Plants that handle heavy castings, forgings, engine blocks and vehicle frames still move many of them with hoists and two workers. They need a floor-standing, six-axis industrial robot arm that picks up such a load, turns it to any attitude and sets it down anywhere around itself, in two or three shifts a day.

The arm bolts to a steel foundation plate, which is drilled to suit it. It stands between machines, so floor space is short, and an ordinary hall crane must lift it. The air carries dust and oil mist. Crashes mostly damage the wrist, so the wrist must come off on site without its gears being opened. A separate control cabinet, which is not part of this job, supplies and commands the arm.

The maker builds heavy machinery. It has machining, turning, gear cutting, sheet metal, welding, painting and assembly, and buys from foundries, forges, heat treaters, moulders, electronics assemblers and drive suppliers.

| Target | Value |
|---|---|
| Yearly volume | 600 |
| Payload | 640 kg, its centre up to 300 mm beyond the tool face |
| Reach, base axis to wrist centre | 2,800 mm |
| Turn about the base | full circle, no dead sector |
| Wrist bend | at least ±100° |
| Speed of each axis | at least 65°/s |
| Repeatability | ±0.1 mm |
| Mass without load | at most 2,600 kg |
| Foot on the floor | at most 1,100 x 1,100 mm |
| Tool face | ISO 9409-1, size 200 |
| Supply | 400 V three-phase, through the cabinet |
| Hall temperature | 10 to 45 °C |
| Loss of power | rated load held in any pose |

## Design

## What 640 kg asks of each axis

The load weighs 640 x 9.81 = 6.28 kN. I split the reach into 500 mm from A1 to A2, a 1,300 mm link, and an arm 975 forward and 220 up: 500 + 1,300 + √(975² + 220²) = 2,800 mm. The tool face lies 290 mm past the wrist centre, so the load's centre is 590 mm from A5 and at most 3.39 m from A1.

- A5: 6.28 x 0.59 = 3.7 kN m; 3.9 with the wrist's own weight.
- A3: 6.28 x 1.59 = 10.0 kN m; about 11.8 with the arm.
- A2: 6.28 x 2.89 = 18.1 kN m; about 30 with arm and links.
- A1: no weight, but 640 x 3.39² = 7,350 kg m² to accelerate.

The totals with own weight are estimates.

## Taking half the weight off A2

| Option | Sized for this arm | Result |
|---|---|---|
| Motor alone | 30 kN m / 292 = 103 N m held; the motor gives 70 | fails |
| Iron counterweight, 0.8 m behind A2 | 14,700 / (9.81 x 0.8) = 1,870 kg | breaks the mass limit |
| Oil cylinder on nitrogen accumulators | 65 kN on a 230 mm crank | chosen |

The cylinder has an 80 mm bore and a 50 mm rod, so oil acts on 3,063 mm². With the links level and the gas at rest, 212 bar gives 65 kN and 14.7 kN m. A full stroke with the gas at 55 °C gives 391 bar, or 120 kN; the accumulators are rated at 450. These pressures are estimates.

## Two links, only one of them driven

A single link, with its shank about 330 mm from the arm's middle plane, would carry 6.28 x 0.33 = 2.1 kN m of side bending from the load alone. It would also leave all tilt at each joint to that joint's reducer. I use two. The right link is screwed to both reducers and takes the twist. The left one runs on a ball bearing at each end, and carries the A2 and A3 motors, whose drives pass through hollow stub shafts. The arm's rear end, 446 mm wide, swings between the links.

The left link must follow the right one's twist, by an estimated 9 minutes of arc at A1's peak. Its bearings therefore have C3 clearance. Deep groove bearings bear 2 to 10 minutes, depending on clearance and load, so their life at this tilt is still to be worked out.

## Keeping motors and cables out of the wrist

Three motors in the wrist would add 3 x 18.5 = 55.5 kg there, and their cables would twist with A4 through ±350°. The motors stand on the arm's rear plate instead and drive three concentric shafts. Each shaft ends in a sliding spline, so the wrist comes off closed, with its own sealed input shafts.

The wrist is a hollow tongue between the cheeks of a swinging fork. The left cheek holds the A5 reducer. The right one runs on a ball bearing that floats on its trunnion, so that only the reducer places the fork sideways.

## Six drives

All reducers are bought cycloidal units with their own main bearings. Torques are in kN m. A1 and A6 are rated below what their motors could hold.

| Axis | Holding | Motor and ratio | Rated / peak | Reducer at 15 / 5 rpm |
|---|---|---|---|---|
| A1 | – | 70 N m, 94/20 x 45 = 212 | 8.5 / 21 | 9 / 12.5 |
| A2 | 16.5; 17.1 at 10 °C | 70 N m, 292 | 17.3 / 30 | 13 / 18.1 |
| A3 | 11.8 | 70 N m, 28/20 x 169 = 237 | 13 / 20 | 9.5 / 13.2 |
| A4 | 3.9 | 22 N m, 62/34 x 129 = 235 | 4.1 / 7 | 3.5 / 4.9 |
| A5 | 3.9 | 22 N m, 62/34 x 141 = 257 | 4.1 / 7.5 | 3.6 / 5.0 |
| A6 | – | 22 N m, 141 | 1.9 / 4 | 2 / 2.8 |

A2 to A5 exceed their reducers' 15 rpm rating at full load. They rely on a mean speed near 5 rpm over the cycle.

At 10 °C A2 has only 0.2 kN m left for a slow lift, as its rated 17.3 gives up 15% to friction; lifts are short, though, and may draw on the peak of 30. Standing still, the motor has no friction to overcome and holds 70 x 292 = 20.4 kN m. That is 3.3 more than the 17.1 asked, so the estimated 12 of own weight may be a quarter too low.

The A2 brake gives 140 x 292 = 41 kN m, so it holds the load even if the cylinder loses its oil. The 24 M16 screws at that joint, at about 110 kN each, grip 24 x 110 x 0.12 x 0.14 = 44 kN m.

## Turning past a full circle

A fixed stop with a 70 mm buffer on each side and an 80 mm dog, at 323 mm radius, blocks (140 + 80) / 323 rad = 39°. A trailing stop gives that back. It is an arrowhead on a 40 mm pin, which the dog throws over; one barb then lies on a buffer. A1 gets ±185°.

## Pieces and how they are made

At 600 a year, patterns and core boxes suit the large hollow shapes, while moulds for the small parts don't pay. Castings have 2° of draft and 4 mm of stock on most machined faces.

| Pieces | Material | Process |
|---|---|---|
| Base, lug ring, column, links, arm, wrist body, neck, swing housing | ductile iron | sand cast, milled |
| Side cover, drum cover, board box | aluminium A356 | sand cast, milled |
| Motor plates, rear plate | aluminium 6061-T6 | milled |
| Stub shafts | steel C45 | forged rings, turned |
| Tool flange, crank pin, pivot pin, drive tubes | 42CrMo4 | turned; crank pin and tubes ground |
| Spur gears | 16MnCr5 | hobbed, case-hardened, flanks honed outside |
| Cylinder barrel and eye, manifold | S355 | turned or milled, one weld |
| Rod; piston | 42CrMo4; cast iron | ground and chromed; turned |
| Trailing stop | wear steel 450 HB | laser cut, bored |
| Cross member, connector plate, cable posts | S235 | sawn, laser cut, bent, welded |
| Board box gasket | NBR | die cut |

Walls are 20 mm in the base's bell, 17 in the column's tub, 13 in the links' shanks and 12 in the arm. Motors, brakes, reducers, bearings, seals, mitre gears, accumulators, buffers and clamps are bought.

## Cables through a turning base

A steel sleeve with a 76 mm bore keeps oil from the 42 mm cable bundle in A1. Clamps on the axis, 918 mm apart, spread the twist: 185 / 0.918 = 202° a metre, where the stiffest cable bears 236. Once the A1 cables have left it, the bundle enters the right link through a conduit, and a hollow cross member takes the A2 and A3 cables to the left link. The rest arch over the elbow to the wrist motors.

One hose-free cylinder unit holds all the pressurised oil. At the base's rear, the resolver board sits in a gasketed box of its own.

## Building it and opening it again

1. Press the sleeve into the A1 reducer on the bench, build up the column, and set it on the base. The base is bolted to a plate in the shop's floor, as the arm would tip over once its trestles are gone.
2. Build the arm with its A3 reducer and wrist; add the two outer shafts from behind, then the motors, one of which brings the inner shaft.
3. Pin the cylinder to the right link and screw that link to both reducers, with the links level and the arm on two trestles, at the elbow and at the wrist. Add the left link from outside, then the cross member, shimmed to the gap. The trestles stay until the A2 and A3 motors are in; the cylinder is still empty and can't lift the links.
4. Fit the A2 and A3 motors, charge the cylinder to 212 bar at 20 °C with the links still level, draw in the cables, fill with oil and zero the axes.

For service, 24 M10 screws release the wrist, and the motors come off from outside, A1's through a hatch in the column. Off its splines, or without one of its motors, the wrist has lost a brake and can turn under its own weight, so the load is set down and the fork propped first. The A2 and A3 motors take their brakes with them, and then nothing holds the joint: the arm can drop, and the unloaded links can swing up, as the cylinder's 14.7 kN m beats their own 12. So only one of the two comes off at a time, with the load set down, the wrist on, and the links and the arm level.

- First a crane sling goes round the arm, 500 mm ahead of the elbow, and is drawn tight. With A2 free it carries 12 / 1.8 = 6.7 kN, or 8.3 if the links and arm weigh a quarter more than estimated; with A3 free, 1.8 / 0.5 = 3.6 kN. A 2 t sling is prescribed.
- For the A2 motor, the cylinder's oil is then let out through the fill valve until the gauge reads zero, so that nothing lifts the links. It goes back in once the new motor's brake holds, to 212 bar at 20 °C with the links level and the gas at rest.
- A motor that has failed can't bring its own joint level. For A3, A2 levels the arm instead, and the links may then slope. For A2, A3 levels the arm; once the oil is out, and with the fill valve still open, the cabinet opens the A2 brake and the crane lowers the links on the sling. With the links leaning back, or the arm where A2 can't level it, this doesn't work.

## Check against the brief

| Target | Verdict |
|---|---|
| 600 a year | the processes suit it; machine and assembly hours are still to be worked out |
| Payload | holding torque met by calculation: at standstill A2 gives 20.4 kN m for 17.1, A3 16.6 for 11.8, A4 5.2 for 3.9; the supplier must confirm the reducers' life in three shifts, and A1's main bearings under a tilting load of 6.28 x 3.39 = 21.3 kN m plus own weight; the reducers' life and the A2 motor's heat at these loads are to be tested |
| Reach | met, 2,800 mm |
| Full circle | met, 370° |
| Wrist bend | met, ±120° |
| 65°/s | geared for 75°/s or more; short moves at full load to be tested |
| ±0.1 mm | to be tested |
| 2,600 kg | met: 2,170 kg specified; the first arm must be weighed; lifting points for the hall crane aren't in the model yet, so threads for lifting eyes must be added to the column |
| Foot | met, 970 x 950 mm |
| Tool face | met: 12 M16 threads on a 200 mm circle, 125 mm centring bore |
| Supply | met, 400 V motors |
| 10 to 45 °C, dust, oil mist | pressure and holding torque met by calculation; sealing to be tested |
| Loss of power | met by calculation: the brakes give 41 kN m at A2 for 30, 33 at A3 for 11.8, and 10.6 or more at A4 and A5 for 3.9; brakes to be tested |
| Wrist off closed | met by the sliding splines |

Trade-offs I accept:

- No axis has an encoder on its output. At A1 the spur pair's 0.16 mm of play alone moves the wrist centre by 0.16 / 141 / 45 x 2,800 = 0.07 mm. The other axes' play and the reducers' lost motion must still be added, and encoders fitted to the outputs if ±0.1 mm is missed.
- Without oil in the cylinder, A2 can hold the rated load but not work with it.
- Stop buffers are changed after a crash.
- Changing the A2 or A3 motor takes a crane, and the A2 motor also a new charge of oil.

Two points are still open and hold up the release: the lifting points for the hall crane, and how to change an A2 motor that fails with the links leaning back, or an A3 motor that fails where A2 can't level the arm.

design.py (build123d, millimetres) builds the pieces and their assembly, and ends with product, the parts list, where each made piece names the folder of its shop programs. Its other words: bodies: what moves as one, the first standing still; joins: how the copies of a body hold; joints: a tree, each at 0 in the pose drawn; loops: pins that close a linkage; couples: gears, screws, belts and cables; followers: pushed along until they touch; order: each copy with the way it comes from, and how far; show: about six seconds of the product at work; stands: false if it is held, hung or bolted down; mounted: what a wall, door or bench holds; pushed: stays until it is moved on; yearly: how many are made in a year; spec: the ratings, loads, sizes and flows of such a product; drives: what moves each axis; tools: tool points with their payload; harnesses: wires and cables with their ends, holds and runs, cut to length. Part 1 of 5:

FILE: design.py
"""Six-axis heavy payload robot arm with twin links: 640 kg at a reach of 2800 mm."""

import math
from collections import namedtuple
from functools import cache

from build123d import *


# ---------------------------------------------------------------- axes and pose
# In each link's own frame x points forward, y to the robot's left and z up.
A2_OUT, A2_HIGH = 500, 860
LINK_LENGTH = 1300
ARM_RISE, ARM_LENGTH = 220, 975
FLANGE_OUT = 290
HEADING, LEAN, LIFT = 42, 25, 23

# ---------------------------------------------------------------- shop sizes
STOCK = 4  # left on cast faces that are machined
DRAFT = math.tan(math.radians(2))
SLIP, EASY, PRESS = 0.02, 0.02, 0.01  # on the radius: off a spigot (g6), onto its pilot bore (H7), onto a pressed shaft
K5, H5 = 0.006, -0.005  # on the radius: where a bearing's inner ring sits, and where needles and lips run
LEAD = 1  # lead-in chamfer
POINTED = 25  # larger drills leave a flat floor
PITCH = {3: 0.5, 4: 0.7, 5: 0.8, 6: 1, 8: 1.25, 10: 1.5, 12: 1.75, 14: 1.5, 16: 2, 18: 1.5, 22: 1.5, 36: 2, 95: 2}
CLEAR = {3: 3.4, 4: 4.5, 6: 6.6, 8: 9, 10: 11, 12: 13.5, 16: 17.5}
TAP_DRILL = {3: 2.5, 4: 3.3, 5: 4.2, 6: 5, 8: 6.8, 10: 8.5, 12: 10.2, 14: 12.5, 16: 14, 18: 16.5, 22: 20.5, 36: 34}
KEYS = {20: (6, 6.5, 12.8), 32: (10, 11, 19.3), 40: (12, 17, 23.3), 60: (12, 27, 33.3)}  # by shaft: width, floor and roof from the axis; both tubes take the low key 12 x 6
Clip = namedtuple("Clip", "groove wide thick band lug")  # the groove's diameter and width; the ring's section, and how far its lugs stand from the groove's floor
CIRCLIPS = {17: Clip(16.2, 1.1, 1, 2.3, 3.8), 20: Clip(19, 1.3, 1.2, 2.6, 4), 40: Clip(37.5, 1.85, 1.75, 4.4, 6), 45: Clip(42.5, 1.85, 1.75, 4.7, 6.7), 50: Clip(47, 2.15, 2, 5.1, 6.9),
            60: Clip(57, 2.15, 2, 5.8, 7.4),  # by shaft, DIN 471
            75: Clip(78, 2.65, 2.5, 6.6, 7.8), 90: Clip(93.5, 3.15, 3, 7.6, 8.6), 30: Clip(31, 1.6, 1.5, 2.3, 0)}  # by bore, DIN 472; the last is a snap ring SB, which has no lugs
BACKLASH = 0.08
CORD, GROOVE_WIDE, GROOVE_DEEP = 3, 4, 2.4  # static O-rings, squeezed by 17 to 20%

# ---------------------------------------------------------------- features
WAYS = {"+X": (1, 0, 0), "-X": (-1, 0, 0), "+Y": (0, 1, 0), "-Y": (0, -1, 0), "+Z": (0, 0, 1), "-Z": (0, 0, -1)}
Land = namedtuple("Land", "at inner outer stock", defaults=[STOCK])  # a machined ring face
Pad = namedtuple("Pad", "at length width stock", defaults=[STOCK])  # a machined flat
Bore = namedtuple("Bore", "at radius depth cored lead", defaults=[0, LEAD])  # from its mouth inward; cored: the radius before
Groove = namedtuple("Groove", "at radius")  # in a face, for an O-ring
Recess = namedtuple("Recess", "at radius depth")  # in a bore's wall, from its near flank inward
Holes = namedtuple("Holes", "at spots d depth kind", defaults=["drill"])  # drill, jig (118 degree point), spot (flat floor), ream, tap, tap through


def on(way, x=0, y=0, z=0):
    """The plane at a point that looks along an axis, or at an angle from +x toward +z."""
    if way in WAYS:
        return Plane((x, y, z), (0, 1, 0) if "X" in way else (1, 0, 0), WAYS[way])
    return Plane((x, y, z), (0, 1, 0), (math.cos(math.radians(way)), 0, math.sin(math.radians(way))))


def polar(radius, angle, x=0, y=0):
    return x + radius * math.cos(math.radians(angle)), y + radius * math.sin(math.radians(angle))


def circle_of(count, radius, half_step=False):
    return [polar(radius, (k + half_step / 2) * 360 / count) for k in range(count)]


def four(x, y):
    return [(x, y), (-x, y), (-x, -y), (x, -y)]


def side(y):
    """The plane across y, drawn in x and z."""
    return Plane.XZ.offset(-y)


def outline(corners, at=Plane.XY):
    """A sketch through corners (u, v) or (u, v, radius)."""
    points, bends = [Vector(*c[:2]) for c in corners], []
    for k, here in enumerate(points):
        back, ahead = points[k - 1] - here, points[(k + 1) % len(points)] - here
        if len(corners[k]) < 3 or not corners[k][2]:
            bends.append([here])
            continue
        half = math.radians(back.get_angle(ahead)) / 2
        run = min(corners[k][2] / math.tan(half), 0.48 * back.length, 0.48 * ahead.length)
        back, ahead = back.normalized(), ahead.normalized()
        bends.append([here + back * run, here + (back + ahead).normalized() * run * math.tan(half) * (1 / math.sin(half) - 1), here + ahead * run])
    edges = []
    for bend, following in zip(bends, bends[1:] + bends[:1]):
        edges += [Edge.make_three_point_arc(*bend)] if len(bend) == 3 else []
        edges.append(Edge.make_line(bend[-1], following[0]))
    return at * Face(Wire(edges))


def faired(corners, at):
    """An outline for a long loft, with cubic curves in place of its arcs."""
    def cubic(arc):
        handle = 4 / 3 * arc.radius * math.tan(arc.length / arc.radius / 4)
        return Edge.make_bezier(arc @ 0, arc @ 0 + arc % 0 * handle, arc @ 1 - arc % 1 * handle, arc @ 1)
    return at * Face(Wire([cubic(edge) if edge.geom_type == GeomType.CIRCLE else edge for edge in outline(corners).edges()]))


def oblong(length, width, radius=0, x=0, y=0):
    return [(x + u, y + v, radius) for u, v in four(length / 2, width / 2)]


def oval(x, half, low, mid, high, full_low=2, full_high=2):
    """A sketch across x, widest at mid. Fullness 2 is an ellipse and 4 nearly square."""
    points = []
    for k in range(17):
        c, s = polar(1, k * 180 / 16 - 90)
        n = full_high if s > 0 else full_low
        reach = (abs(c) ** n + abs(s) ** n) ** (-1 / n)
        points.append((half * c * reach, mid + (high - mid if s > 0 else mid - low) * s * reach))
    step = half * math.pi / 16
    return Face(Wire([Edge.make_spline([Vector(x, way * y, z) for y, z in points[::way]], [Vector(0, way * step, 0), Vector(0, -way * step, 0)], parameters=list(range(17)), scale=False) for way in (1, -1)]))


def even(rows, count):
    """Rows at even steps, on curves that pass through the given ones and never overshoot them."""
    steps = [math.hypot(b[0] - a[0], b[1] - a[1]) for a, b in zip(rows, rows[1:])]
    rates = [[(v - u) / h for u, v in zip(a, b)] for a, b, h in zip(rows, rows[1:], steps)]
    slopes = [rates[0], *([2 * p * q / (p + q) if p * q > 0 else 0 for p, q in zip(a, b)] for a, b in zip(rates, rates[1:])), rates[-1]]
    out = []
    for i in range(count):
        s, k = i * sum(steps) / (count - 1), 0
        while k < len(steps) - 1 and s > steps[k]:
            s, k = s - steps[k], k + 1
        t, h = s / steps[k], steps[k]
        out.append([(1 + 2 * t) * (1 - t) ** 2 * a + t * (1 - t) ** 2 * h * p + t * t * (3 - 2 * t) * b + t * t * (t - 1) * h * q for a, b, p, q in zip(rows[k], rows[k + 1], slopes[k], slopes[k + 1])])
    return out


def turn(profile, at=Plane.XY, mode=Mode.ADD):
    """Revolves corners (radius, height) about the plane's normal."""
    seam = (at.x_dir * -0.6 - at.y_dir * 0.8).normalized()
    revolve(outline(profile, Plane(at.origin, seam, seam.cross(at.z_dir))), Axis(at.origin, at.z_dir), mode=mode)


def slab(corners, at, depth, mode=Mode.ADD):
    extrude(outline(corners, at), depth, dir=at.z_dir, mode=mode)


def boss(at, length, width, depth, radius=8, slope=DRAFT, mode=Mode.ADD):
    """A drafted pad whose top lies in the plane."""
    grow = depth * slope
    loft([outline(oblong(length + 2 * grow, width + 2 * grow, radius + grow), at.offset(-depth)), outline(oblong(length, width, radius), at)], ruled=True, mode=mode)


def ring(inner, outer, low, high, edge=0.5):
    """The profile of a ring or disc with broken edges."""
    rim = [(outer - edge, low), (outer, low + edge), (outer, high - edge), (outer - edge, high)]
    return rim + ([(inner + edge, high), (inner, high - edge), (inner, low + edge), (inner + edge, low)] if inner else [(0, high), (0, low)])


def drilled(holes):
    """Diameter and depth of the drill that goes first."""
    if "tap" in holes.kind:
        return TAP_DRILL[holes.d], holes.depth + (3 * PITCH[holes.d] if holes.kind == "tap" else 1)
    return (holes.d - 0.3, holes.depth + 2) if holes.kind == "ream" else (holes.d, holes.depth + (holes.kind == "drill"))


def cutters(cut):
    """The solids that one machined feature takes away."""
    if isinstance(cut, Pad):
        return [Solid.extrude(outline(oblong(cut.length, cut.width), cut.at), cut.at.z_dir * (cut.stock + 1))]
    if isinstance(cut, Land):
        profile = [(cut.inner, 0), (cut.outer, 0), (cut.outer, cut.stock + 1), (cut.inner, cut.stock + 1)]
    elif isinstance(cut, Groove):
        profile = oblong(GROOVE_WIDE, 2 * GROOVE_DEEP, x=cut.radius)
    elif isinstance(cut, Recess):
        profile = [(0, -cut.depth), (cut.radius, -cut.depth), (cut.radius, 0), (0, 0)]
    elif isinstance(cut, Bore):
        mouth = [(cut.radius, -cut.lead), (cut.radius + cut.lead, 0)] if cut.lead else []
        profile = [(0, -cut.depth), (cut.radius, -cut.depth), *mouth, (cut.radius + cut.lead, 1), (0, 1)]
    elif cut.kind == "spot":
        profile = [(0, -cut.depth), (cut.d / 2, -cut.depth), (cut.d / 2, 2), (0, 2)]
    else:
        d, deep = drilled(cut)
        wall = [(d / 2, -cut.depth), (cut.d / 2, -cut.depth)] if d != cut.d else []
        profile = [(0, -deep - d / 2 * math.tan(math.radians(31 if cut.kind == "jig" else 20 * (d <= POINTED)))), (d / 2, -deep), *wall, (cut.d / 2, 2), (0, 2)]
    tool = Solid.revolve(outline(profile, Plane.XZ), 360, Axis.Z)
    return [tool.moved(cut.at.location * Pos(*spot)) for spot in getattr(cut, "spots", [(0, 0)])]


def machine(cuts):
    """Cuts the features in their order; those that lie apart are cut together."""
    tools = []
    for cut in cuts.values():
        for tool in cutters(cut):
            box = tool.bounding_box(optimal=False)
            tools.append((tool, box, max((rank + 1 for _, other, rank in tools if box.overlaps(other)), default=0)))
    for k in sorted({rank for *_, rank in tools}):
        add([tool for tool, _, rank in tools if rank == k], mode=Mode.SUBTRACT, clean=False)


def casting(blank, room, cuts):
    with BuildPart() as part:
        add(blank, clean=False)
        if room:
            add(room, mode=Mode.SUBTRACT, clean=False)
        machine(cuts)
    return part.part


def turned(profile, cuts={}, grooves=(), recesses=()):
    """Grooves lie outside and recesses in the bore; each is (floor radius, from, to)."""
    with BuildPart() as part:
        turn(profile)
        for slots, reach in ((grooves, 10), (recesses, -6)):
            for floor, low, high in slots:
                turn([(floor, low), (floor + reach, low), (floor + reach, high), (floor, high)], mode=Mode.SUBTRACT)
        machine(cuts)
    return part.part


def clip_groove(size, face, way=1):
    """The groove of a circlip that lies against a face, on its upper (1) or lower (-1) side."""
    return CIRCLIPS[size].groove / 2, *sorted((face, face + way * CIRCLIPS[size].wide))


def keyway(shaft, low, high):
    width, _, roof = KEYS[shaft]
    slab(oblong(roof, width, x=roof / 2), on("+Z", z=low), high - low, Mode.SUBTRACT)


def key(shaft, middle, length, mode=Mode.ADD):
    """A parallel key on the +x side of a shaft along z, or its seat."""
    width, floor, roof = KEYS[shaft]
    with BuildSketch(Plane((floor, 0, middle), (0, 0, 1), (1, 0, 0))) as slot:
        SlotOverall(length, width)
    extrude(slot.sketch, roof - floor - 0.3, mode=mode)


def half_tooth(module, teeth, radius):
    """Half the angle that an involute tooth of 20 degrees spans at a radius."""
    base = module * teeth / 2 * math.cos(math.radians(20))
    involute = lambda r: math.tan(a := math.acos(min(base / r, 1))) - a
    return math.degrees((math.pi * module / 2 - BACKLASH) / (module * teeth) + involute(module * teeth / 2) - involute(radius))


def cut_teeth(module, teeth, low, high):
    """Spur teeth, with one tooth on +x."""
    root, tip, base = module * (teeth / 2 - 1.25), module * (teeth / 2 + 1.1), module * teeth / 2 * math.cos(math.radians(20))
    radii = [max(root, base) + (tip - max(root, base)) * (k / 5) ** 1.5 for k in range(6)]
    spot = lambda r, way: Vector(*polar(r, way * (180 / teeth - half_tooth(module, teeth, r))), low)
    edges = [Edge.make_spline([spot(r, way) for r in radii]) for way in (1, -1)]
    edges += [Edge.make_line(spot(root, way), spot(base, way)) for way in (1, -1) if base > root]
    edges += [Edge.make_three_point_arc(spot(r, 1), (r, 0, low), spot(r, -1)) for r in (root, tip)]
    gap = Solid.extrude(Face(Wire(edges)), (0, 0, high - low))
    add([gap.moved(Rot(0, 0, (k + 0.5) * 360 / teeth)) for k in range(teeth)], mode=Mode.SUBTRACT)


def oil_port(name, at, proud, wall):
    """A DIN 3852 port, M22 x 1.5, whose seat lies in the plane."""
    return {name + " seat": Holes(at.offset(proud), [(0, 0)], 30, proud, "spot"), name: Holes(at, [(0, 0)], 22, 14, "tap"), name + " way": Holes(at, [(0, 0)], 12, wall)}


# Mastering: a probe on each of the gauge cartridges of A1 to A5 finds the floor of a notch in the next link. A6 is set with a 6 mm test pin.
MASTERED_AT = {"A1": 20, "A2": 15}  # from straight ahead and from upright; A3 stands square and the wrist straight
GAUGE_REACH, LONG_REACH, SHORT_REACH, GAUGE_GAP = 39, 113, 21, 2


def gauge_port(at, wall):
    return {"gauge thread": Holes(at, [(0, 0)], 10, 10, "tap"), "gauge way": Holes(at, [(0, 0)], TAP_DRILL[10], wall)}


def notch(axis, at):
    return {f"A{axis} notch": Holes(at, [(0, 0)], 6, 1, "jig")}


# ---------------------------------------------------------------- base
FOOT_X, FOOT_Y, FOOT_THICK, BASE_TOP = 485, 475, 35, 365
FOOT_CORNER = [(440, 150, 30, -1, 0.6), (FOOT_X, 175, 15, -1, 0.6), (FOOT_X, 315, 30, -1, -0.5), (300, FOOT_Y, 30, -0.4, -1), (240, FOOT_Y, 25, 0.5, -1), (200, 425, 30, 0.5, -1)]  # x, y, radius, and the way that draft moves the corner
BELL = [(FOOT_THICK, 405), (58, 362), (100, 318), (150, 290), (210, 273), (280, 263), (352, 257)]  # height, radius
BELL_WALL, BASE_DECK = 20, 325
FORK_LUG = (450, 215, 84)  # end face, middle, top
BAY_FACE, BAY_HIGH = 430, 165  # the connector bay at the rear
BAY = on("+Y", 0, BAY_FACE, BAY_HIGH)
BAY_TOP = BAY_HIGH + 120
# The trailing stop lets A1 pass half a turn. It is an arrowhead on a pin between two cheeks: the dog throws it over by its tip, then meets one barb while the other lies on a buffer.
# When the buffer is squeezed to half, the shank lies on an iron anvil, and the barb stands square across the dog's way.
ROCKER_TILT, ROCKER_SOLID, ROCKER_Y, ROCKER_THICK = 46, 58, 323.5, 25  # its lean on the buffer and on the anvil
ROCKER_HUB, ROCKER_WAIST, ROCKER_BARB, ROCKER_LONG = 34, (24, 136), (42, 158, 8), 214  # radius; across and along; the barb's centre and radius
STOP_PIN, STOP_PIN_SCREWS, CHEEK_THICK = (40, 120), [(-28.5, 0), (28.5, 0)], 50
ROCKER = on("+Y", 0, 388, BAY_TOP + 40)
STOP_CHEEKS = [on("+Z", 0, ROCKER_Y + s * (ROCKER_THICK + CHEEK_THICK + 8) / 2, ROCKER.origin.Z + 45) for s in (-1, 1)]
A1_BUFFER_R, A1_BUFFER_LONG, A1_BUFFER_LEAN, ANVIL_END = 50, 70, 23, 108  # the buffers lean into the barbs' way


def leaning(across, along, lean):
    """Where a point of the trailing stop lies, in x and z."""
    return polar(across, -lean, *polar(along, 90 - lean, 0, ROCKER.origin.Z))


BARB_X, BARB_Z = leaning(*ROCKER_BARB[:2], ROCKER_TILT)
HORNS = [on(90 + s * A1_BUFFER_LEAN, s * BARB_X, ROCKER_Y, BARB_Z).offset(-ROCKER_BARB[2] - A1_BUFFER_LONG) for s in (1, -1)]
A1_GAUGE = on("+Y", 0, 288.6, 387)
POST_SCREWS, BASE_POST = [(0, -30), (0, 30)], Plane((0, -120, BASE_DECK), (0, -1, 0), (0, 0, -1))
BAY_SCREWS = four(172, 60) + four(90, 107)
FLOOR_BOLTS = four(272, 437) + four(445, 295)
FLOOR_BOLT_LONG, FLOOR_WASHER = 70, 4
FLOOR_PINS = [(358, -368), (-358, 368)]
A1_CARRIER_SCREWS = circle_of(18, 165)
WEEP_HOLES = circle_of(6, 210, True)  # under the A1 seal
BASE_CUTS = {
    "sole": Pad(on("-Z"), 2 * FOOT_X + 10, 2 * FOOT_Y + 10),
    "carrier screw seats": Land(on("-Z", z=BASE_DECK), 100, 200),
    "post screws": Holes(BASE_POST, POST_SCREWS, 8, 18, "tap"),
    "top face": Land(on("+Z", z=BASE_TOP), 100, 250),
    "reducer pilot": Bore(on("+Z", z=BASE_TOP), 110 + EASY, 12, 106),
    "carrier screws": Holes(on("+Z", z=BASE_TOP), A1_CARRIER_SCREWS, CLEAR[16], BASE_TOP - BASE_DECK),
    "floor bolt seats": Holes(on("+Z", z=FOOT_THICK), FLOOR_BOLTS + FLOOR_PINS, 48, 2, "spot"),
    "floor bolts": Holes(on("+Z", z=FOOT_THICK - 2), FLOOR_BOLTS, 25, FOOT_THICK - 2),
    "floor pins": Holes(on("+Z", z=FOOT_THICK - 2), FLOOR_PINS, 25, FOOT_THICK - 1, "ream"),
    "weep holes": Holes(on("+Z", z=BASE_TOP + STOCK), WEEP_HOLES, 7, 50),
    "bay face": Pad(BAY, 400, 250, 14),
    "stop pin seat": Holes(ROCKER.offset(6), [(0, 0)], STOP_PIN[0] + 6, 6, "spot"),
    "stop pin screw seats": Holes(ROCKER.offset(6), STOP_PIN_SCREWS, 26, 6, "spot"),
    "stop pin bore": Bore(ROCKER, STOP_PIN[0] / 2 + EASY, STOP_PIN[1]),
    "stop pin screws": Holes(ROCKER, STOP_PIN_SCREWS, 8, 13, "tap"),
    "bay screws": Holes(BAY, BAY_SCREWS, 6, 14, "tap"),
    **{f"fork lug screws {way}": Holes(on(way, s * (FORK_LUG[0] + 1), 0, 60), [(FORK_LUG[1], 0), (-FORK_LUG[1], 0)], 16, 28, "tap") for way, s in (("+X", 1), ("-X", -1))},
    **{f"buffer thread {k}": Holes(at, [(0, 0)], 16, 26, "tap") for k, at in enumerate(HORNS, 1)},
    **gauge_port(A1_GAUGE, 36),
}


def bell(inset, corners):
    """The flare of the base, closed by straight lines through corners (radius, height)."""
    flare = Edge.make_spline([Vector(0, r - inset, z - inset * (r - 257) / 200) for z, r in BELL])
    rest = [flare @ 1, *(Vector(0, r, z) for r, z in corners), flare @ 0]
    revolve(Face(Wire([flare, *(Edge.make_line(a, b) for a, b in zip(rest, rest[1:]))])), Axis.Z)


@cache
def base_blank():
    foot = lambda z, less: outline([(sx * (x + less * dx), sy * (y + less * dy), r) for sx, sy in four(1, 1) for x, y, r, dx, dy in FOOT_CORNER[::sx * sy]], on("+Z", z=z))
    with BuildPart() as part:
        loft([foot(-STOCK, 0), foot(FOOT_THICK - 4, 1.5), foot(FOOT_THICK, 5)], ruled=True)
        bell(0, [(244, BASE_TOP + STOCK), (0, BASE_TOP + STOCK), (0, 10), (BELL[0][1], 10)])
        for x, y in four(FORK_LUG[0] - 115, FORK_LUG[1]):
            boss(on("+Z", x, y, FORK_LUG[2]), 230, 62, 70)
        boss(on("+Z", 0, BAY_FACE + STOCK - 140, BAY_TOP), 376, 280, BAY_TOP + STOCK, 6)
        boss(STOP_CHEEKS[1].offset(-57), 2 * ANVIL_END - 30, CHEEK_THICK - 20, 34)
        heel, toe = (leaning(ROCKER_HUB + (ROCKER_WAIST[0] - ROCKER_HUB) * along / ROCKER_WAIST[1], along, ROCKER_SOLID) for along in (36, 84))
        for s, horn, cheek in zip((1, -1), HORNS, STOP_CHEEKS):
            boss(cheek, 110, CHEEK_THICK, 100, 14)
            loft([Face(Wire.make_circle(A1_BUFFER_R + 10, on(90, horn.origin.X, ROCKER_Y, 20))), Face(Wire.make_circle(A1_BUFFER_R + 2, horn))], ruled=True)
            loft([outline(oblong(ANVIL_END - less - x, 70 - 2 * less, 2, s * (ANVIL_END - less + x) / 2, ROCKER_Y), on("+Z", z=z))
                  for (x, z), less in (((heel[0] - 6, BAY_TOP - 4), 0), (heel, 1), (toe, 14))], ruled=True)  # anvil
        boss(on("+Z", 0, A1_GAUGE.origin.Y - 16.7, A1_GAUGE.origin.Z + 13), 30, 32, BASE_TOP - BAY_TOP + 40, 4)  # the gauge's post
    return part.part


@cache
def base_room():
    with BuildPart() as part:
        bell(BELL_WALL, [(0, BELL[-1][0]), (0, -20), (BELL[0][1] - BELL_WALL, -20)])
        turn([(0, BASE_DECK - STOCK), (190, BASE_DECK - STOCK), (198, BASE_DECK + 2), (222, BASE_DECK + 2, 15), (260, 290), (260, 400), (0, 400)], mode=Mode.SUBTRACT)
        turn(ring(0, 106, 300, BASE_TOP + 20))
        slab(oblong(320, 190, 20), BAY.offset(-280), 310)
        slab(oblong(316, 150, 20, 0, 323), on("+Z", z=-20), 70)
        for horn in HORNS:
            turn([(0, BAY_HIGH - 72), (36, BAY_HIGH - 72, 12), (31, BAY_TOP + 10, 12), (0, BAY_TOP + 10)], on("+Z", horn.origin.X, ROCKER_Y))
    return part.part


def make_base():
    return casting(base_blank(), base_room(), BASE_CUTS)


# ---------------------------------------------------------------- lug ring
RING_R, RING_LOW, LUG_LOW, LUG_HIGH, RING_TOP = 287, 371, 424, 472, 490
RING_SCREWS = circle_of(18, 266, True)
DOG_PAD, DOG, DOG_BLOCK = 294, on("+X", 348, 0, 452), (80, 44)  # the A1 stop dog is cast on its pad; its end face, width and height
SKIRT_STEP = 398
A1_DRAIN = on("-X", -246, 0, 405)
RING_CUTS = {
    "top face": Land(on("+Z", z=RING_TOP), 222, 312),
    "reducer pilot": Bore(on("+Z", z=RING_TOP), 232 + EASY, 22, 228),
    "seal seat": Bore(on("-Z", z=RING_LOW), 215, 22, 211),
    "lug screws": Holes(on("+Z", z=RING_TOP), RING_SCREWS, CLEAR[16], RING_TOP - LUG_LOW + 2),
    "lug screw seats": Holes(on("-Z", z=LUG_LOW - 2), RING_SCREWS, 26, 2, "spot"),
    "A1 drain seat": Holes(A1_DRAIN.offset(6), [(0, 0)], 30, 6, "spot"),
    "A1 drain": Holes(A1_DRAIN, [(0, 0)], 22, 19, "tap through"),
    **notch(1, Plane((0, 0, A1_GAUGE.origin.Z), (0, 0, 1), (*polar(1, 180 - MASTERED_AT["A1"]), 0)).offset(A1_GAUGE.origin.Y - GAUGE_REACH - GAUGE_GAP)),
}


@cache
def lug_ring_blank():
    with BuildPart() as part:
        turn([(0, RING_LOW), (247, RING_LOW, 5), (248, SKIRT_STEP), (251, SKIRT_STEP + 1), (253, LUG_HIGH, 5), (RING_R - 0.8, LUG_HIGH), (RING_R, RING_TOP + 2), (RING_R - 0.5, RING_TOP + STOCK), (0, RING_TOP + STOCK)])
        for x, y in circle_of(len(RING_SCREWS), 258, True):
            boss(Plane((x, y, LUG_LOW - 2), (x, y, 0), (0, 0, -1)), 50, 46, LUG_HIGH - LUG_LOW + 8, 14)
        boss(on("-Z", DOG_PAD - 30, 0, LUG_LOW - 2), 60, 132, RING_TOP - LUG_LOW + 4)
        boss(on("+X", DOG_PAD + 6, 0, DOG.origin.Z), DOG_BLOCK[0] + 22, DOG_BLOCK[1] + 8, 10, 8, 0.3)
        boss(DOG, *DOG_BLOCK, 60, 3)
    return part.part


@cache
def lug_ring_room():
    return turned([(0, 350), (210, 350), (211, RING_LOW), (211, 392), (228, 392, 4), (228, RING_TOP + STOCK), (227, 515), (0, 515)])


def make_lug_ring():
    return casting(lug_ring_blank(), lug_ring_room(), RING_CUTS)


# ---------------------------------------------------------------- rotating column
COLUMN_LOW, COLUMN_FLOOR, COLUMN_SEAT, COLUMN_WALL = 510, 590, 606, 17
TUB = [(548, -272, 70, 185), (605, -330, 105, 203), (700, -410, 168, 212), (800, -510, 200, 215), (900, -562, 205, 215), (1050, -565, 205, 215)]  # height, rear, half width at the rear, half width
TUB_ROOF = [(-620, 930), (-330, 1005, 300), (-100, 1022, 300), (700, 1022)]
TUB_FRONT, TUB_KEEL = 600, [(232, 534), (545, 588, 100), (700, 800)]
HATCH, HATCH_TOP = (450, 270, -95), 1036  # length, width, middle
MAIN_MODULE, MAIN_PINION, A1_WHEEL = 3, 20, 94
A1_SEAT = on("+Z", -MAIN_MODULE * (MAIN_PINION + A1_WHEEL) / 2, 0, COLUMN_SEAT)
SHOULDER_RIGHT, SHOULDER_LEFT, SHOULDER_R = -90, 160, 240
SHOULDER = on("+Y", A2_OUT, 0, A2_HIGH)
A2_CASE_SCREWS = circle_of(36, 221)
MOTOR_SCREWS = circle_of(4, 107.5, True)  # IEC 60072 flange FF215
PIVOT_X, PIVOT_Z, PIVOT_FACE, BALANCER_Y = -490, 893, -237, -295
PIVOT_R, PIVOT_DEEP = 40, 100
PIVOT = on("-Y", PIVOT_X, PIVOT_FACE, PIVOT_Z)
BUFFER_Y, BUFFER_LONG = 130, 45
CHIN, NAPE = [on(angle + way, polar(radius, angle, A2_OUT)[0], 0, polar(radius, angle, 0, A2_HIGH)[1]).offset(-BUFFER_LONG) for radius, angle, way in ((280, -47, 90), (288, 137, -90))]  # seats of the A2 buffers
A2_BUFFERS = [(BUFFER_Y, 0), (-BUFFER_Y, 0)]
CLAMP_SCREWS, CLAMP_HIGH = [(-42, 0), (42, 0)], 36
COLUMN_CLAMP = on("-Y", 146, -150, 820)
POST_FOOT = on("+Z", 168, 0, HATCH_TOP)
A2_GAUGE_R, A2_GAUGE_ANGLE, STOP_LUG_FACE = 264, 58, 105
A2_GAUGE = on("-Y", polar(A2_GAUGE_R, A2_GAUGE_ANGLE, A2_OUT)[0], STOP_LUG_FACE, polar(A2_GAUGE_R, A2_GAUGE_ANGLE, 0, A2_HIGH)[1]).offset(GAUGE_GAP + LONG_REACH)
A2_FILL, A2_DRAIN = on(20, A2_OUT, 75, A2_HIGH).offset(224), on("-Z", A2_OUT + 30, 60, 578)
A1_FILL = on("+Z", 15, 94, COLUMN_SEAT - 2)
# Both support bearings have deep grooves, and each ring is held both ways: they keep the left link on, place it sideways, and tilt as the right link twists.
SUPPORT_BEARING, SUPPORT_IN = (150, 225, 35), 20  # bore, outside, width; from the barrel's left face


def support_bores(at, boss_radius):
    """Seats of a support bearing and its seal; the plane lies in the barrel's left face and looks inward."""
    radius, face = SUPPORT_BEARING[1] / 2, at.offset(SUPPORT_IN + SUPPORT_BEARING[2])
    return {"bearing boss": Land(face, radius - 10, boss_radius), "bearing seat": Bore(face, radius - PRESS, SUPPORT_BEARING[2], radius - STOCK), "support seal seat": Bore(at.offset(SUPPORT_IN), 105, SUPPORT_IN + 1, 101),
            "retaining screws": Holes(face, circle_of(4, radius + 8.5, True), 8, 13, "tap")}


COLUMN_CUTS = {
    "foot face": Land(on("-Z", z=COLUMN_LOW), 220, 292),
    "A1 pilot": Bore(on("-Z", z=COLUMN_LOW), 228 + EASY, 17, 224),
    "lug screws": Holes(on("-Z", z=COLUMN_LOW), RING_SCREWS, 16, 27, "tap"),
    "motor seat": Land(A1_SEAT, 50, 128),
    "motor pilot": Bore(A1_SEAT, 60 + EASY / 2, 10, 56),
    "motor screws": Holes(A1_SEAT, MOTOR_SCREWS, 12, 23, "tap"),
    "sleeve boss": Land(on("+Z", z=COLUMN_SEAT), 0, 128),
    "sleeve seal seat": Bore(on("+Z", z=COLUMN_SEAT), 55, 12, 49),
    "post screws": Holes(POST_FOOT, POST_SCREWS, 8, 18, "tap"),
    "reducer face": Land(on("-Y", A2_OUT, SHOULDER_RIGHT, A2_HIGH), 175, 243),
    "A2 pilot": Bore(on("-Y", A2_OUT, SHOULDER_RIGHT, A2_HIGH), 200 + EASY, 22, 196),
    "A2 case screws": Holes(on("-Y", A2_OUT, SHOULDER_RIGHT, A2_HIGH), A2_CASE_SCREWS, 12, 25, "tap"),
    **support_bores(on("-Y", A2_OUT, SHOULDER_LEFT, A2_HIGH), 148),
    "pivot face": Land(PIVOT, 0, 64),
    "pivot floor": Holes(PIVOT.offset(STOCK - PIVOT_DEEP), [(0, 0)], 40, STOCK, "spot"),
    "pivot bore": Bore(PIVOT, PIVOT_R, PIVOT_DEEP, PIVOT_R - STOCK),
    "pivot screw": Holes(PIVOT.offset(-PIVOT_DEEP), [(0, 0)], 16, 34, "tap through"),
    "clamp screws": Holes(COLUMN_CLAMP, CLAMP_SCREWS, 8, 18, "tap"),
    "front buffer seats": Holes(CHIN.offset(4), A2_BUFFERS, 52, 4, "spot"),
    "front buffer threads": Holes(CHIN, A2_BUFFERS, 10, 20, "tap"),
    "rear buffer seats": Holes(NAPE.offset(18), A2_BUFFERS, 52, 18, "spot"),
    "rear buffer threads": Holes(NAPE, A2_BUFFERS, 10, 20, "tap"),
    **oil_port("A2 filler", A2_FILL, 14, 30), **oil_port("A2 drain", A2_DRAIN, 6, 96), **oil_port("A1 filler", A1_FILL, 6, 37),
    **gauge_port(A2_GAUGE, 82),
}


def tub(inset, low):
    """The column's boat-shaped body, or with an inset the room in it."""
    plans = []
    for z, rear, stern, half in even(TUB, 12):
        rear, stern, half, front = rear + 1.3 * inset, stern - inset, half - inset, TUB_FRONT - inset
        plans.append(faired([(rear, 0, 150), (rear + 10, -stern, 60 - inset), (-170, -half, 160), (-10, -half + 4, 130 - inset), (200 - inset / 2, inset - 84, 120), (front, inset - 80, 20),
                             (front + 6, 0, 100), (front, 146 - inset, 20), (180, 152 - inset, 120), (10, half - 10, 160), (-215, half - 20, 130), (rear + 10, 75 - inset, 60 - inset)], on("+Z", z=z)))
    roof = lambda y: outline([(x, z - inset - abs(y) * DRAFT, *r) for x, z, *r in TUB_ROOF] + [(700, 1200), (-620, 1200)], side(y))
    keel = lambda y: outline([(x, z + abs(y) * DRAFT, *r) for x, z, *r in TUB_KEEL] + [(700, 500), (232, 500)], side(y))
    with BuildPart() as part:
        loft(plans)
        loft([roof(-300), roof(0), roof(300)], ruled=True, mode=Mode.SUBTRACT)
        if low:
            split(bisect_by=on("+Z", z=low))
        else:
            loft([keel(-300), keel(0), keel(300)], ruled=True, mode=Mode.SUBTRACT)
    return part.part


def buffer_bar(at):
    """The bar across the column that carries a pair of buffers."""
    corners = lambda less: [at.from_local_coords((0, v, w)) for v, w in ((38 - less, 7 - less), (less - 38, 7 - less), (less - 38, less / 2 - 12), (less / 2, less - 50), (38 - less, less - 50))]
    loft([outline([(p.X, p.Z, 5) for p in corners(abs(y) * DRAFT)], side(y)) for y in (-BUFFER_Y - 30, 0, BUFFER_Y + 30)], ruled=True)


@cache
def column_blank():
    with BuildPart() as part:
        add(tub(0, None))
        turn([(0, COLUMN_LOW - STOCK), (RING_R, COLUMN_LOW - STOCK), (RING_R, 548, 8), (232, COLUMN_FLOOR - 4, 30), (0, COLUMN_FLOOR + 30)])
        turn([(0, SHOULDER_RIGHT - STOCK), (SHOULDER_R - 1, SHOULDER_RIGHT - STOCK), (SHOULDER_R + 2, 0), (SHOULDER_R - 2, 70, 300), (216, SHOULDER_LEFT, 8), (0, SHOULDER_LEFT)], SHOULDER)
        loft([outline([(560, 720), (668 - less, 720), (640 - less, 664), (650 - less, 620), (600, 590 + less), (240, 534 + less), (240, 640)], side(y)) for y, less in ((-72, 3), (0, 0), (134, 5))], ruled=True)
        buffer_bar(CHIN)
        buffer_bar(NAPE)
        boss(on("+Z", HATCH[2], 0, HATCH_TOP), HATCH[0] + 30, HATCH[1] + 30, 42, 115)
        boss(POST_FOOT.shift_origin(POST_FOOT.origin - Vector(12, 0, 0)), 60, 90, 20)
        turn([(0, 170), (62, 170), (60, STOCK - PIVOT_FACE), (0, STOCK - PIVOT_FACE)], on("-Y", PIVOT_X, 0, PIVOT_Z))
        boss(COLUMN_CLAMP, 108, 44, 72)
        x, z = polar(A2_GAUGE_R - 12, A2_GAUGE_ANGLE, A2_OUT, A2_HIGH)
        loft([outline(oblong(wide, wide, 8, x, z), side(y)) for y, wide in ((A2_GAUGE.origin.Y, 49), (0, 50), (70, 45))], ruled=True)  # the gauge's boss
        boss(on("+X", DOG_PAD + 2, 0, 528), 128, 32, 30, 4)  # the dog's pad runs on up the foot
        loft([outline([(230, 548 + less), (490, 596 + less), (490, 620 - less), (230, 574 - less)], side(y)) for y, less in ((-60, 0), (-98, 3))], ruled=True)  # rib along the chin
        turn([(0, -20), (12, -20), (12, 14, 3), (0, 14)], on("-Z", A2_OUT - 5, 0, 574))  # locating nub
        boss(on("+Y", A2_DRAIN.origin.X, 86, 602), 44, 52, 86)
        boss(on("-Y", -140, -340, 548), 80, 20, 200, 6)  # outrigger for a tool supply
    return part.part


@cache
def column_room():
    with BuildPart() as part:
        add(tub(COLUMN_WALL, COLUMN_FLOOR))
        slab([(330, 560), (700, 560), (700, 1100), (190, 1100), (215, 988), (400, 988), (400, 640)], side(200), 400, Mode.SUBTRACT)
        slab([(290, 594), (480, 594, 100), (615, 610, 10), (615, 720), (290, 720)], side(110), 158)
        turn(ring(0, SHOULDER_R - 8, -200, 200), SHOULDER, Mode.SUBTRACT)
        turn(ring(0, 22, -80, 0), A2_DRAIN, Mode.SUBTRACT)
        for at in (A1_SEAT, on("+Z", z=COLUMN_SEAT)):
            turn([(0, -30), (126, -30), (122, STOCK), (0, STOCK)], at, Mode.SUBTRACT)
        turn([(0, 104), (57, 104, 15), (60, 260), (0, 260)], on("-Y", PIVOT_X, 0, PIVOT_Z), Mode.SUBTRACT)
        turn(ring(0, PIVOT_R - STOCK, STOCK - PIVOT_DEEP, 17), PIVOT)
        slab(oblong(*HATCH[:2], 100, HATCH[2]), on("+Z", z=975), 80)
        turn([(0, 490), (224, 490), (224, 545), (208, 568, 6), (49, 568), (49, 640), (0, 640)])
        turn(ring(0, 56, -50, 30), A1_SEAT)
        turn([(0, -115), (196, -115), (196, 138, 20), (146, 138, 12), (144, 101), (108.5, 101), (108.5, 136), (101, 136), (101, 180), (0, 180)], SHOULDER)
    return part.part


def make_column():
    return casting(column_blank(), column_room(), COLUMN_CUTS)


# ---------------------------------------------------------------- links
def bow(z):
    """How far the shank's middle lies behind the line between the axes, as a negative x."""
    return -round(LINK_BOW * max(math.sin(math.pi * z / LINK_LENGTH), 0), 1)


HUB_R, HEAD_R, HUB_FACE, HEAD_FACE, LINK_WALL, LINK_BOW = 206, 168, 168, 148, 13, 26
LINK_ROWS = [  # height, half width, inner face, outer face, the outer bevel's width and depth
    *[(*polar(HUB_R, angle), 182, outer, 12, 16) for angle, outer in ((168, 250), (150, 252), (130, 257), (110, 268))],
    (0, HUB_R, 182, 290, 14, 22), (90, 198, 183, 358, 30, 66), (180, 180, 190, 412, 44, 98), (370, 152, 222, 434, 46, 92), (550, 143, 242, 436, 48, 86),
    (780, 138, 247, 418, 50, 78), (950, 136, 245, 390, 44, 62), (1100, 146, 232, 356, 32, 46), (1210, 162, 214, 325, 20, 30),
    *[(*polar(HEAD_R, angle, LINK_LENGTH), 204, outer, 10, 14) for angle, outer in ((90, 298), (70, 284), (50, 274), (30, 268), (12, 266))]]
PARTING = -20  # of the links' moulds
CUP_R, CUP_FLOOR, TOP_CUP_R, TOP_CUP_FLOOR = 163, 203, 132, 180
# The right link takes the arm's twist. The walls of its cups close the shank's ends, but for a window that lets the conduit and its holder through
CUP_WALL, CUP_WINDOWS = 25, [(150, 124, 36, -326, -130), (130, 80, 26, -298, 170)]  # width, height, corner, middle, and reach from the holder
CRANK, EAR_FACE = 230, 368
EYE_SLOT, CRANK_PIN_R, CRANK_STEP_R, CRANK_RING_SEAT = (26, 32), 25, 29, 27.5  # from the rod inward and outward; the pin's radii; from the rod inward
EAR_ROWS = [(-68, 16, -230, 372), (-55, 43, -230, 372), (-30, 63, -230, 372), (0, 70, -230, 372), (60, 74, -208, 376), (130, 80, -160, 398), (200, 70, -125, 412), (300, 50, -85, 416)]  # height, half width, middle, outer face
EAR_WEB = [(-130, 45, -110, 246), (-30, 45, -221, 282)]  # the same, of the web that runs from the inner ear down into the hub
A2_CARRIER_SCREWS, A3_CARRIER_SCREWS = circle_of(24, 140), circle_of(24, 112)
STUB_SCREWS, STUB_FLANGE = circle_of(8, 108, True), 26
PIN_SCREWS = circle_of(4, 40, True)
JACK_SCREWS = circle_of(4, 60, True)  # push the link off the reducers' pilots
A3_WHEEL = 28
A2_SEAT, A3_SEAT = on("+Y", 0, 355, 0), on("+Y", 0, 236, LINK_LENGTH + MAIN_MODULE * (MAIN_PINION + A3_WHEEL) / 2)
CROSS_HIGH, CROSS_FACE, CROSS_SCREWS = 415, 165, four(45, 30)
DRESS_PADS = [(240, 430), (470, 444), (800, 424), (900, 407), (1050, 377)]  # height, face
HOLDERS = [on("+Y", bow(z), y, z) for (z, _), y in zip(DRESS_PADS[::4], (-385, -340))]
LEFT_PADS = [(280, 436), (1030, 382)]  # each holder lies just inside a cup's opening
LEFT_HOLDERS = [on("-Y", bow(z), y, z) for (z, _), y in zip(LEFT_PADS, (391, 340))]
CROSS_WAY = (52, 72, 10)  # width, height, corner
A3_GAUGE = on("+Y", 178, 255, LINK_LENGTH - 25)
ELBOW_BUFFER_R = 203
# The left link is screwed to its stub shafts from outside, under the motor plates. The A3 pinion takes the place of two screws
STUB_SEATS = {"A2": Holes(A2_SEAT, STUB_SCREWS, 20, 33, "spot"), "A3": Holes(on("+Y", 0, A3_SEAT.origin.Y + STOCK, LINK_LENGTH), STUB_SCREWS[:5] + STUB_SCREWS[7:], 20, 28, "spot")}
ELBOW_BUFFERS = [on(angle + way, polar(ELBOW_BUFFER_R, angle)[0], 174, polar(ELBOW_BUFFER_R, angle, 0, LINK_LENGTH)[1]).offset(-BUFFER_LONG) for angle, way in ((-40, 90), (224, -90))]


def link_cuts(way, s):
    return {
        "hub face": Land(on(way, 0, s * HUB_FACE), 50 * (s > 0), HUB_R),
        "head face": Land(on(way, 0, s * HEAD_FACE, LINK_LENGTH), 50 * (s > 0), HEAD_R),
        "cross member pad": Pad(on(way, 0, s * CROSS_FACE, CROSS_HIGH), 130, 110),
        "cross member screws": Holes(on(way, 0, s * CROSS_FACE, CROSS_HIGH), CROSS_SCREWS, 8, 16, "tap")}


RIGHT_LINK_CUTS = {
    **link_cuts("+Y", -1),
    "A2 pilot": Bore(on("+Y", 0, -HUB_FACE), 100 + EASY, 10),
    "A3 pilot": Bore(on("+Y", 0, -HEAD_FACE, LINK_LENGTH), 80 + EASY, 10),
    "A2 carrier screws": Holes(on("+Y", 0, -HUB_FACE), A2_CARRIER_SCREWS, CLEAR[16], CUP_FLOOR - HUB_FACE + 2),
    "A3 carrier screws": Holes(on("+Y", 0, -HEAD_FACE, LINK_LENGTH), A3_CARRIER_SCREWS, CLEAR[12], TOP_CUP_FLOOR - HEAD_FACE + 2),
    "A2 screw seats": Holes(on("-Y", 0, -CUP_FLOOR - 2), A2_CARRIER_SCREWS, 26, 2, "spot"),
    "A3 screw seats": Holes(on("-Y", 0, -TOP_CUP_FLOOR - 2, LINK_LENGTH), A3_CARRIER_SCREWS, 20, 2, "spot"),
    **{f"{axis} {name}": cut for axis, face in (("A2", on("+Y", 0, STOCK - HUB_FACE)), ("A3", on("+Y", 0, STOCK - HEAD_FACE, LINK_LENGTH))) for name, cut in {
        "jack reliefs": Holes(face, JACK_SCREWS, 20, 21, "jig"), "jack threads": Holes(face.offset(-21), JACK_SCREWS, 10, 20, "tap through")}.items()},
    "pin seat": Land(on("-Y", -CRANK, -EAR_FACE), 0, 52, 10),
    "pin bore": Bore(on("-Y", -CRANK, -EAR_FACE), CRANK_PIN_R + EASY / 2, 130, 21, 0),
    "pin step": Bore(on("-Y", -CRANK, -EAR_FACE), CRANK_STEP_R + EASY / 2, EAR_FACE + BALANCER_Y + CRANK_RING_SEAT, CRANK_PIN_R),
    "pin screws": Holes(on("-Y", -CRANK, -EAR_FACE), PIN_SCREWS, 8, 16, "tap"),
    **{f"holder screws {z}": Holes(on("-Y", bow(z), -y, z), CLAMP_SCREWS, CLEAR[8], 46) for z, y in DRESS_PADS[::4]},
    **{f"tool supply threads {z}": Holes(on("-Y", bow(z), -y, z), CLAMP_SCREWS, 10, 26, "tap") for z, y in DRESS_PADS[1:4]},
}
LEFT_LINK_CUTS = {
    **link_cuts("-Y", 1),
    **{f"{axis} {name}": cut for axis, face, seat, play in (("A2", on("-Y", 0, HUB_FACE), A2_SEAT, 0.1), ("A3", on("-Y", 0, HEAD_FACE, LINK_LENGTH), A3_SEAT, EASY)) for name, cut in {  # the lower pilot takes up the links' difference in length
        "stub seat": Land(face.offset(-STUB_FLANGE), 48, 120), "stub pilot": Bore(face, 125 + play, STUB_FLANGE, 121),
        "stub screws": Holes(face.offset(-STUB_FLANGE), [(x, -y) for x, y in STUB_SEATS[axis].spots], CLEAR[12], STUB_SEATS[axis].at.origin.Y - STUB_SEATS[axis].depth - face.origin.Y - STUB_FLANGE),
        "motor seat": Land(seat, 50, 128), "motor pilot": Bore(seat, 60 + EASY / 2, 10, 56), "motor screws": Holes(seat, circle_of(4, 107.5, axis == "A3"), 12, 23, "tap")}.items()},
    **{f"{axis} stub screw seats": holes for axis, holes in STUB_SEATS.items()},
    **{f"buffer thread {k}": Holes(at, [(0, 0)], 10, 20, "tap") for k, at in enumerate(ELBOW_BUFFERS, 1)},
    **{f"holder screws {z}": Holes(on("+Y", bow(z), y, z), CLAMP_SCREWS, CLEAR[8], 46) for z, y in LEFT_PADS},
    "gauge seat": Holes(A3_GAUGE.offset(5), [(0, 0)], 20, 5, "spot"),
    **gauge_port(A3_GAUGE, 58),
    **notch(2, on("-Y", polar(A2_GAUGE_R, A2_GAUGE_ANGLE + MASTERED_AT["A2"])[0], STOP_LUG_FACE, polar(A2_GAUGE_R, A2_GAUGE_ANGLE + MASTERED_AT["A2"])[1])),
}


def link_section(s, inset, z, half, inner, outer, bevel, deep):
    half, inner, outer = half - inset, inner + inset, outer - inset * 1.1
    flank = [(half, inner, 26 - inset), (half, outer - deep + inset / 2, 60), (half - bevel + inset / 4, outer, 24 - inset)]
    crown = max(PARTING, 2 * bow(z)) - bow(z)
    corners = [(crown, inner - half * DRAFT, 120), *flank, (crown, outer + (half - bevel) * DRAFT, 120), *[(-x, y, r) for x, y, r in flank[::-1]]]
    return faired([(x + bow(z), s * y, r) for x, y, r in corners], on("+Z", z=z))

@cache
def link_blank(s):
    """s is 1 for the left link and -1 for the right."""
    out, inward = ("+Y", "-Y")[::s]
    with BuildPart() as part:
        turn(ring(0, HUB_R - 7, HUB_FACE - STOCK, 225), on(out))
        turn(ring(0, HEAD_R - 6, HEAD_FACE - STOCK, 245), on(out, z=LINK_LENGTH))
        boss(on(inward, 0, s * (CROSS_FACE - STOCK), CROSS_HIGH), 116, 96, 80, 10, 0.12)
        boss(on(inward, 0, s * 213, CROSS_HIGH), 126, 106, 24, 15, 0.8)  # its blend into the shank
        loft([outline([(*polar(252, 65), 4), (*polar(rim, 65), 8), (*polar(rim + 10, 82), 30), (*polar(rim, 96), 8), (*polar(252, 96), 4), (*polar(256, 82), 30)], side(s * y))
              for y, rim in ((STOP_LUG_FACE, 304), (STOP_LUG_FACE + 120, 336))], ruled=True)  # the A2 stop lug, a wedge
        boss(on(-31, 0, s * 228).offset(HUB_R + 16), 36, 36, 30, 5, 0.1)  # locating bosses; the left head's carries the A3 gauge
        boss(on(-8, 0, s * 228, LINK_LENGTH).offset(HEAD_R + 26), 50, 44, 44, 8, 0.2)
        for z, y in LEFT_PADS if s > 0 else DRESS_PADS:
            loft([outline([(s * (y + bulge), z - wide), (s * (y + bulge), z + wide), (s * (y - 22), z + wide + 16), (s * (y - 22), z - wide - 16)], on("+X", x)) for x, bulge, wide in ((bow(z) - 56, -0.6, 11), (PARTING, 0.3, 13), (bow(z) + 56, -0.6, 11))], ruled=True)
        if s < 0:
            loft([faired(oblong(2 * half, face - 300, 16, x, -(face + 300) / 2), on("+Z", z=z)) for z, half, x, face in even(EAR_ROWS, 16)])
            turn([(0, 190), (48, 190, 10), (52, 290), (0, 290)], on(out, -CRANK))
            loft([outline(oblong(2 * half, face - 192, 12, x, -(face + 192) / 2), on("+Z", z=z)) for z, half, x, face in EAR_WEB], ruled=True)
        else:
            turn([(0, 215), (129, 215), (129, A2_SEAT.origin.Y + 10), (0, A2_SEAT.origin.Y + 10)], on(out))  # the A2 motor's tower
            slab(oblong(206, 206, 43), A3_SEAT.offset(-34), 36)
            ends = [at.from_local_coords((0, v, 0)) for at in ELBOW_BUFFERS for v in (50, -22)]
            slab([(ends[0].X, ends[0].Z), (ends[1].X, ends[1].Z, 4), (70, LINK_LENGTH - 222, 90), (-70, LINK_LENGTH - 222, 90), *[(p.X, p.Z) for p in (ELBOW_BUFFERS[1].from_local_coords((0, v, 0)) for v in (22, -50))]], side(HEAD_FACE + 1), -95)  # A3 stop lug
        loft([link_section(s, 0, *row) for row in even(LINK_ROWS, 36)])
    return part.part


def scoop(s, z, radius, floor, rise, reach, mode=Mode.ADD):
    """A cup in a hub's outer side, which runs out toward the middle of the link."""
    ends = [(floor, radius, 0), (floor + rise, radius + 2, 0), (470, radius + 8, reach)]
    loft([Face(Wire.make_circle(r, Plane((0, s * y, z + shift), (0, 0, -math.copysign(1, reach)), (0, s, 0)))) for y, r, shift in ends], ruled=True, mode=mode)


@cache
def link_room(s):
    with BuildPart() as part:
        loft([link_section(s, LINK_WALL, *row) for row in even(LINK_ROWS, 36) if 100 < row[0] < 1220])
        turn(ring(0, HUB_R - 14, 100, 245), on("+Y" if s > 0 else "-Y"), Mode.SUBTRACT)
        turn(ring(0, HEAD_R - 12, 100, 256), on("+Y" if s > 0 else "-Y", z=LINK_LENGTH), Mode.SUBTRACT)
        slab(oblong(*CROSS_WAY, 0, CROSS_HIGH), side(s * (CROSS_FACE - 20)), -s * 120)
        if s < 0:
            for wall, mode in ((CUP_WALL, Mode.SUBTRACT), (0, Mode.ADD)):
                scoop(s, 0, CUP_R + wall, CUP_FLOOR + 2, 60, 4, mode)
                scoop(s, LINK_LENGTH, TOP_CUP_R + wall, TOP_CUP_FLOOR + 2, 80, -120, mode)
            for at, (*window, y, reach) in zip(HOLDERS, CUP_WINDOWS):
                slab(oblong(*window, at.origin.X, y), on("+Z", z=at.origin.Z), reach)
            turn(ring(0, 21, 170, 400), on("-Y", -CRANK))
        else:
            scoop(s, 0, CUP_R, 232, 10, 70)
            scoop(s, LINK_LENGTH, TOP_CUP_R, A3_SEAT.origin.Y + STOCK, 45, -170)
            turn([(0, 200), (128, 200), (122, A2_SEAT.origin.Y + STOCK), (0, A2_SEAT.origin.Y + STOCK)], on("+Y"), Mode.SUBTRACT)
            turn([(0, 145), (121, 145), (121, HUB_FACE + 22), (56, HUB_FACE + 22), (56, 226), (94, 232, 12), (94, 312, 12), (56, 322), (56, 380), (0, 380)], on("+Y"))
            turn([(0, 125), (121, 125), (121, HEAD_FACE + 22), (50, HEAD_FACE + 22), (50, 229), (0, 229)], on("+Y", z=LINK_LENGTH))
            turn([(0, -44), (36, -44), (36, -13), (56, -13), (56, 3), (131, 3), (133, 120), (0, 120)], A3_SEAT)
            slab(oblong(2 * HEAD_R, 60, y=-50), A3_SEAT.offset(3), 60)  # the rim ends blunt on both sides of the A3 motor
            slab(oblong(150, 60, 20, 0, LINK_LENGTH - 172), side(280), 110)
        for at in LEFT_HOLDERS if s > 0 else HOLDERS:
            boss(at, 108, 36, 50, mode=Mode.SUBTRACT)
    return part.part


@cache
def eye_slot():
    """The gap in the right link's crank, in which the counterbalance's rod eye swings."""
    with BuildPart() as part:
        slab([(-CRANK + 58, 45, 40), (-CRANK + 10, 150), (-CRANK - 90, 150), (-CRANK - 90, -110), (-CRANK + 100, -110), (-CRANK + 100, -30), (-CRANK + 58, -30, 4)], side(BALANCER_Y + EYE_SLOT[0]), sum(EYE_SLOT))
    return part.part


def make_right_link():
    return casting(link_blank(-1), [link_room(-1), eye_slot()], RIGHT_LINK_CUTS)


def make_left_link():
    return casting(link_blank(1), link_room(1), LEFT_LINK_CUTS)


# ---------------------------------------------------------------- arm
ARM_REAR, ARM_FRONT, ARM_WALL, BULKHEAD = -238, 625, 12, -172
ARM_ROWS = [(ARM_REAR - STOCK, 223, 90, 250, 372, 2.3, 3.6), (-165, 216, 84, 248, 376, 2.3, 3), (-40, 182, 66, 230, 384, 2.1, 2.1), (120, 165, 52, 220, 386, 2, 2),
            (300, 162, 52, 220, 384, 2, 2), (480, 158, 62, 220, 378, 2, 2), (ARM_FRONT + STOCK, 151, 69, 220, 371, 2, 2)]  # x, half width, low, widest, high, fullness below and above
ELBOW_RIGHT, ELBOW_LEFT, ELBOW_R = -75, 140, 190
ARM_AXIS = on("+X", z=ARM_RISE)
A3_CASE_SCREWS, A4_CASE_SCREWS = circle_of(30, 172), circle_of(24, 138)
REAR_SCREWS = [(s * y, z) for y, z in ((60, 126), (165, 113), (142, -85), (50, -113)) for s in (1, -1)]
REAR_DOWELS = [(115, -122), (-100, 101)]
ARM_POST = Plane((312, -164, 112), (5, 0, -6), (0, -1, 0))
CLIPS, CLIP_ANGLES, CLIP_R = on("-Y", y=-144), (80, 132), 214
BULKHEAD_HOLES = [(82, 8), (50, 68), (-50, 68), (-82, 8)]  # hold the casting for machining, and are then plugged
A3_DRAIN = on("-X", -184, 45)
A4_BEARING, A4_TUBE_SEAL, RETAINERS = (60, 85, 13), (60, 75, 8), circle_of(3, 51, True)
A4_SEAL_FLOOR = BULKHEAD + 26
SIDE_PADS = [(Plane((x, *polar(radius, angle, 0, ARM_RISE)), (1, 0, 0), (0, *polar(1, angle))), length, width) for x, radius, angle, length, width in ((505, 163, 138, 56, 34), (486, 162, 184, 30, 22), (410, 168, 254, 30, 58))]
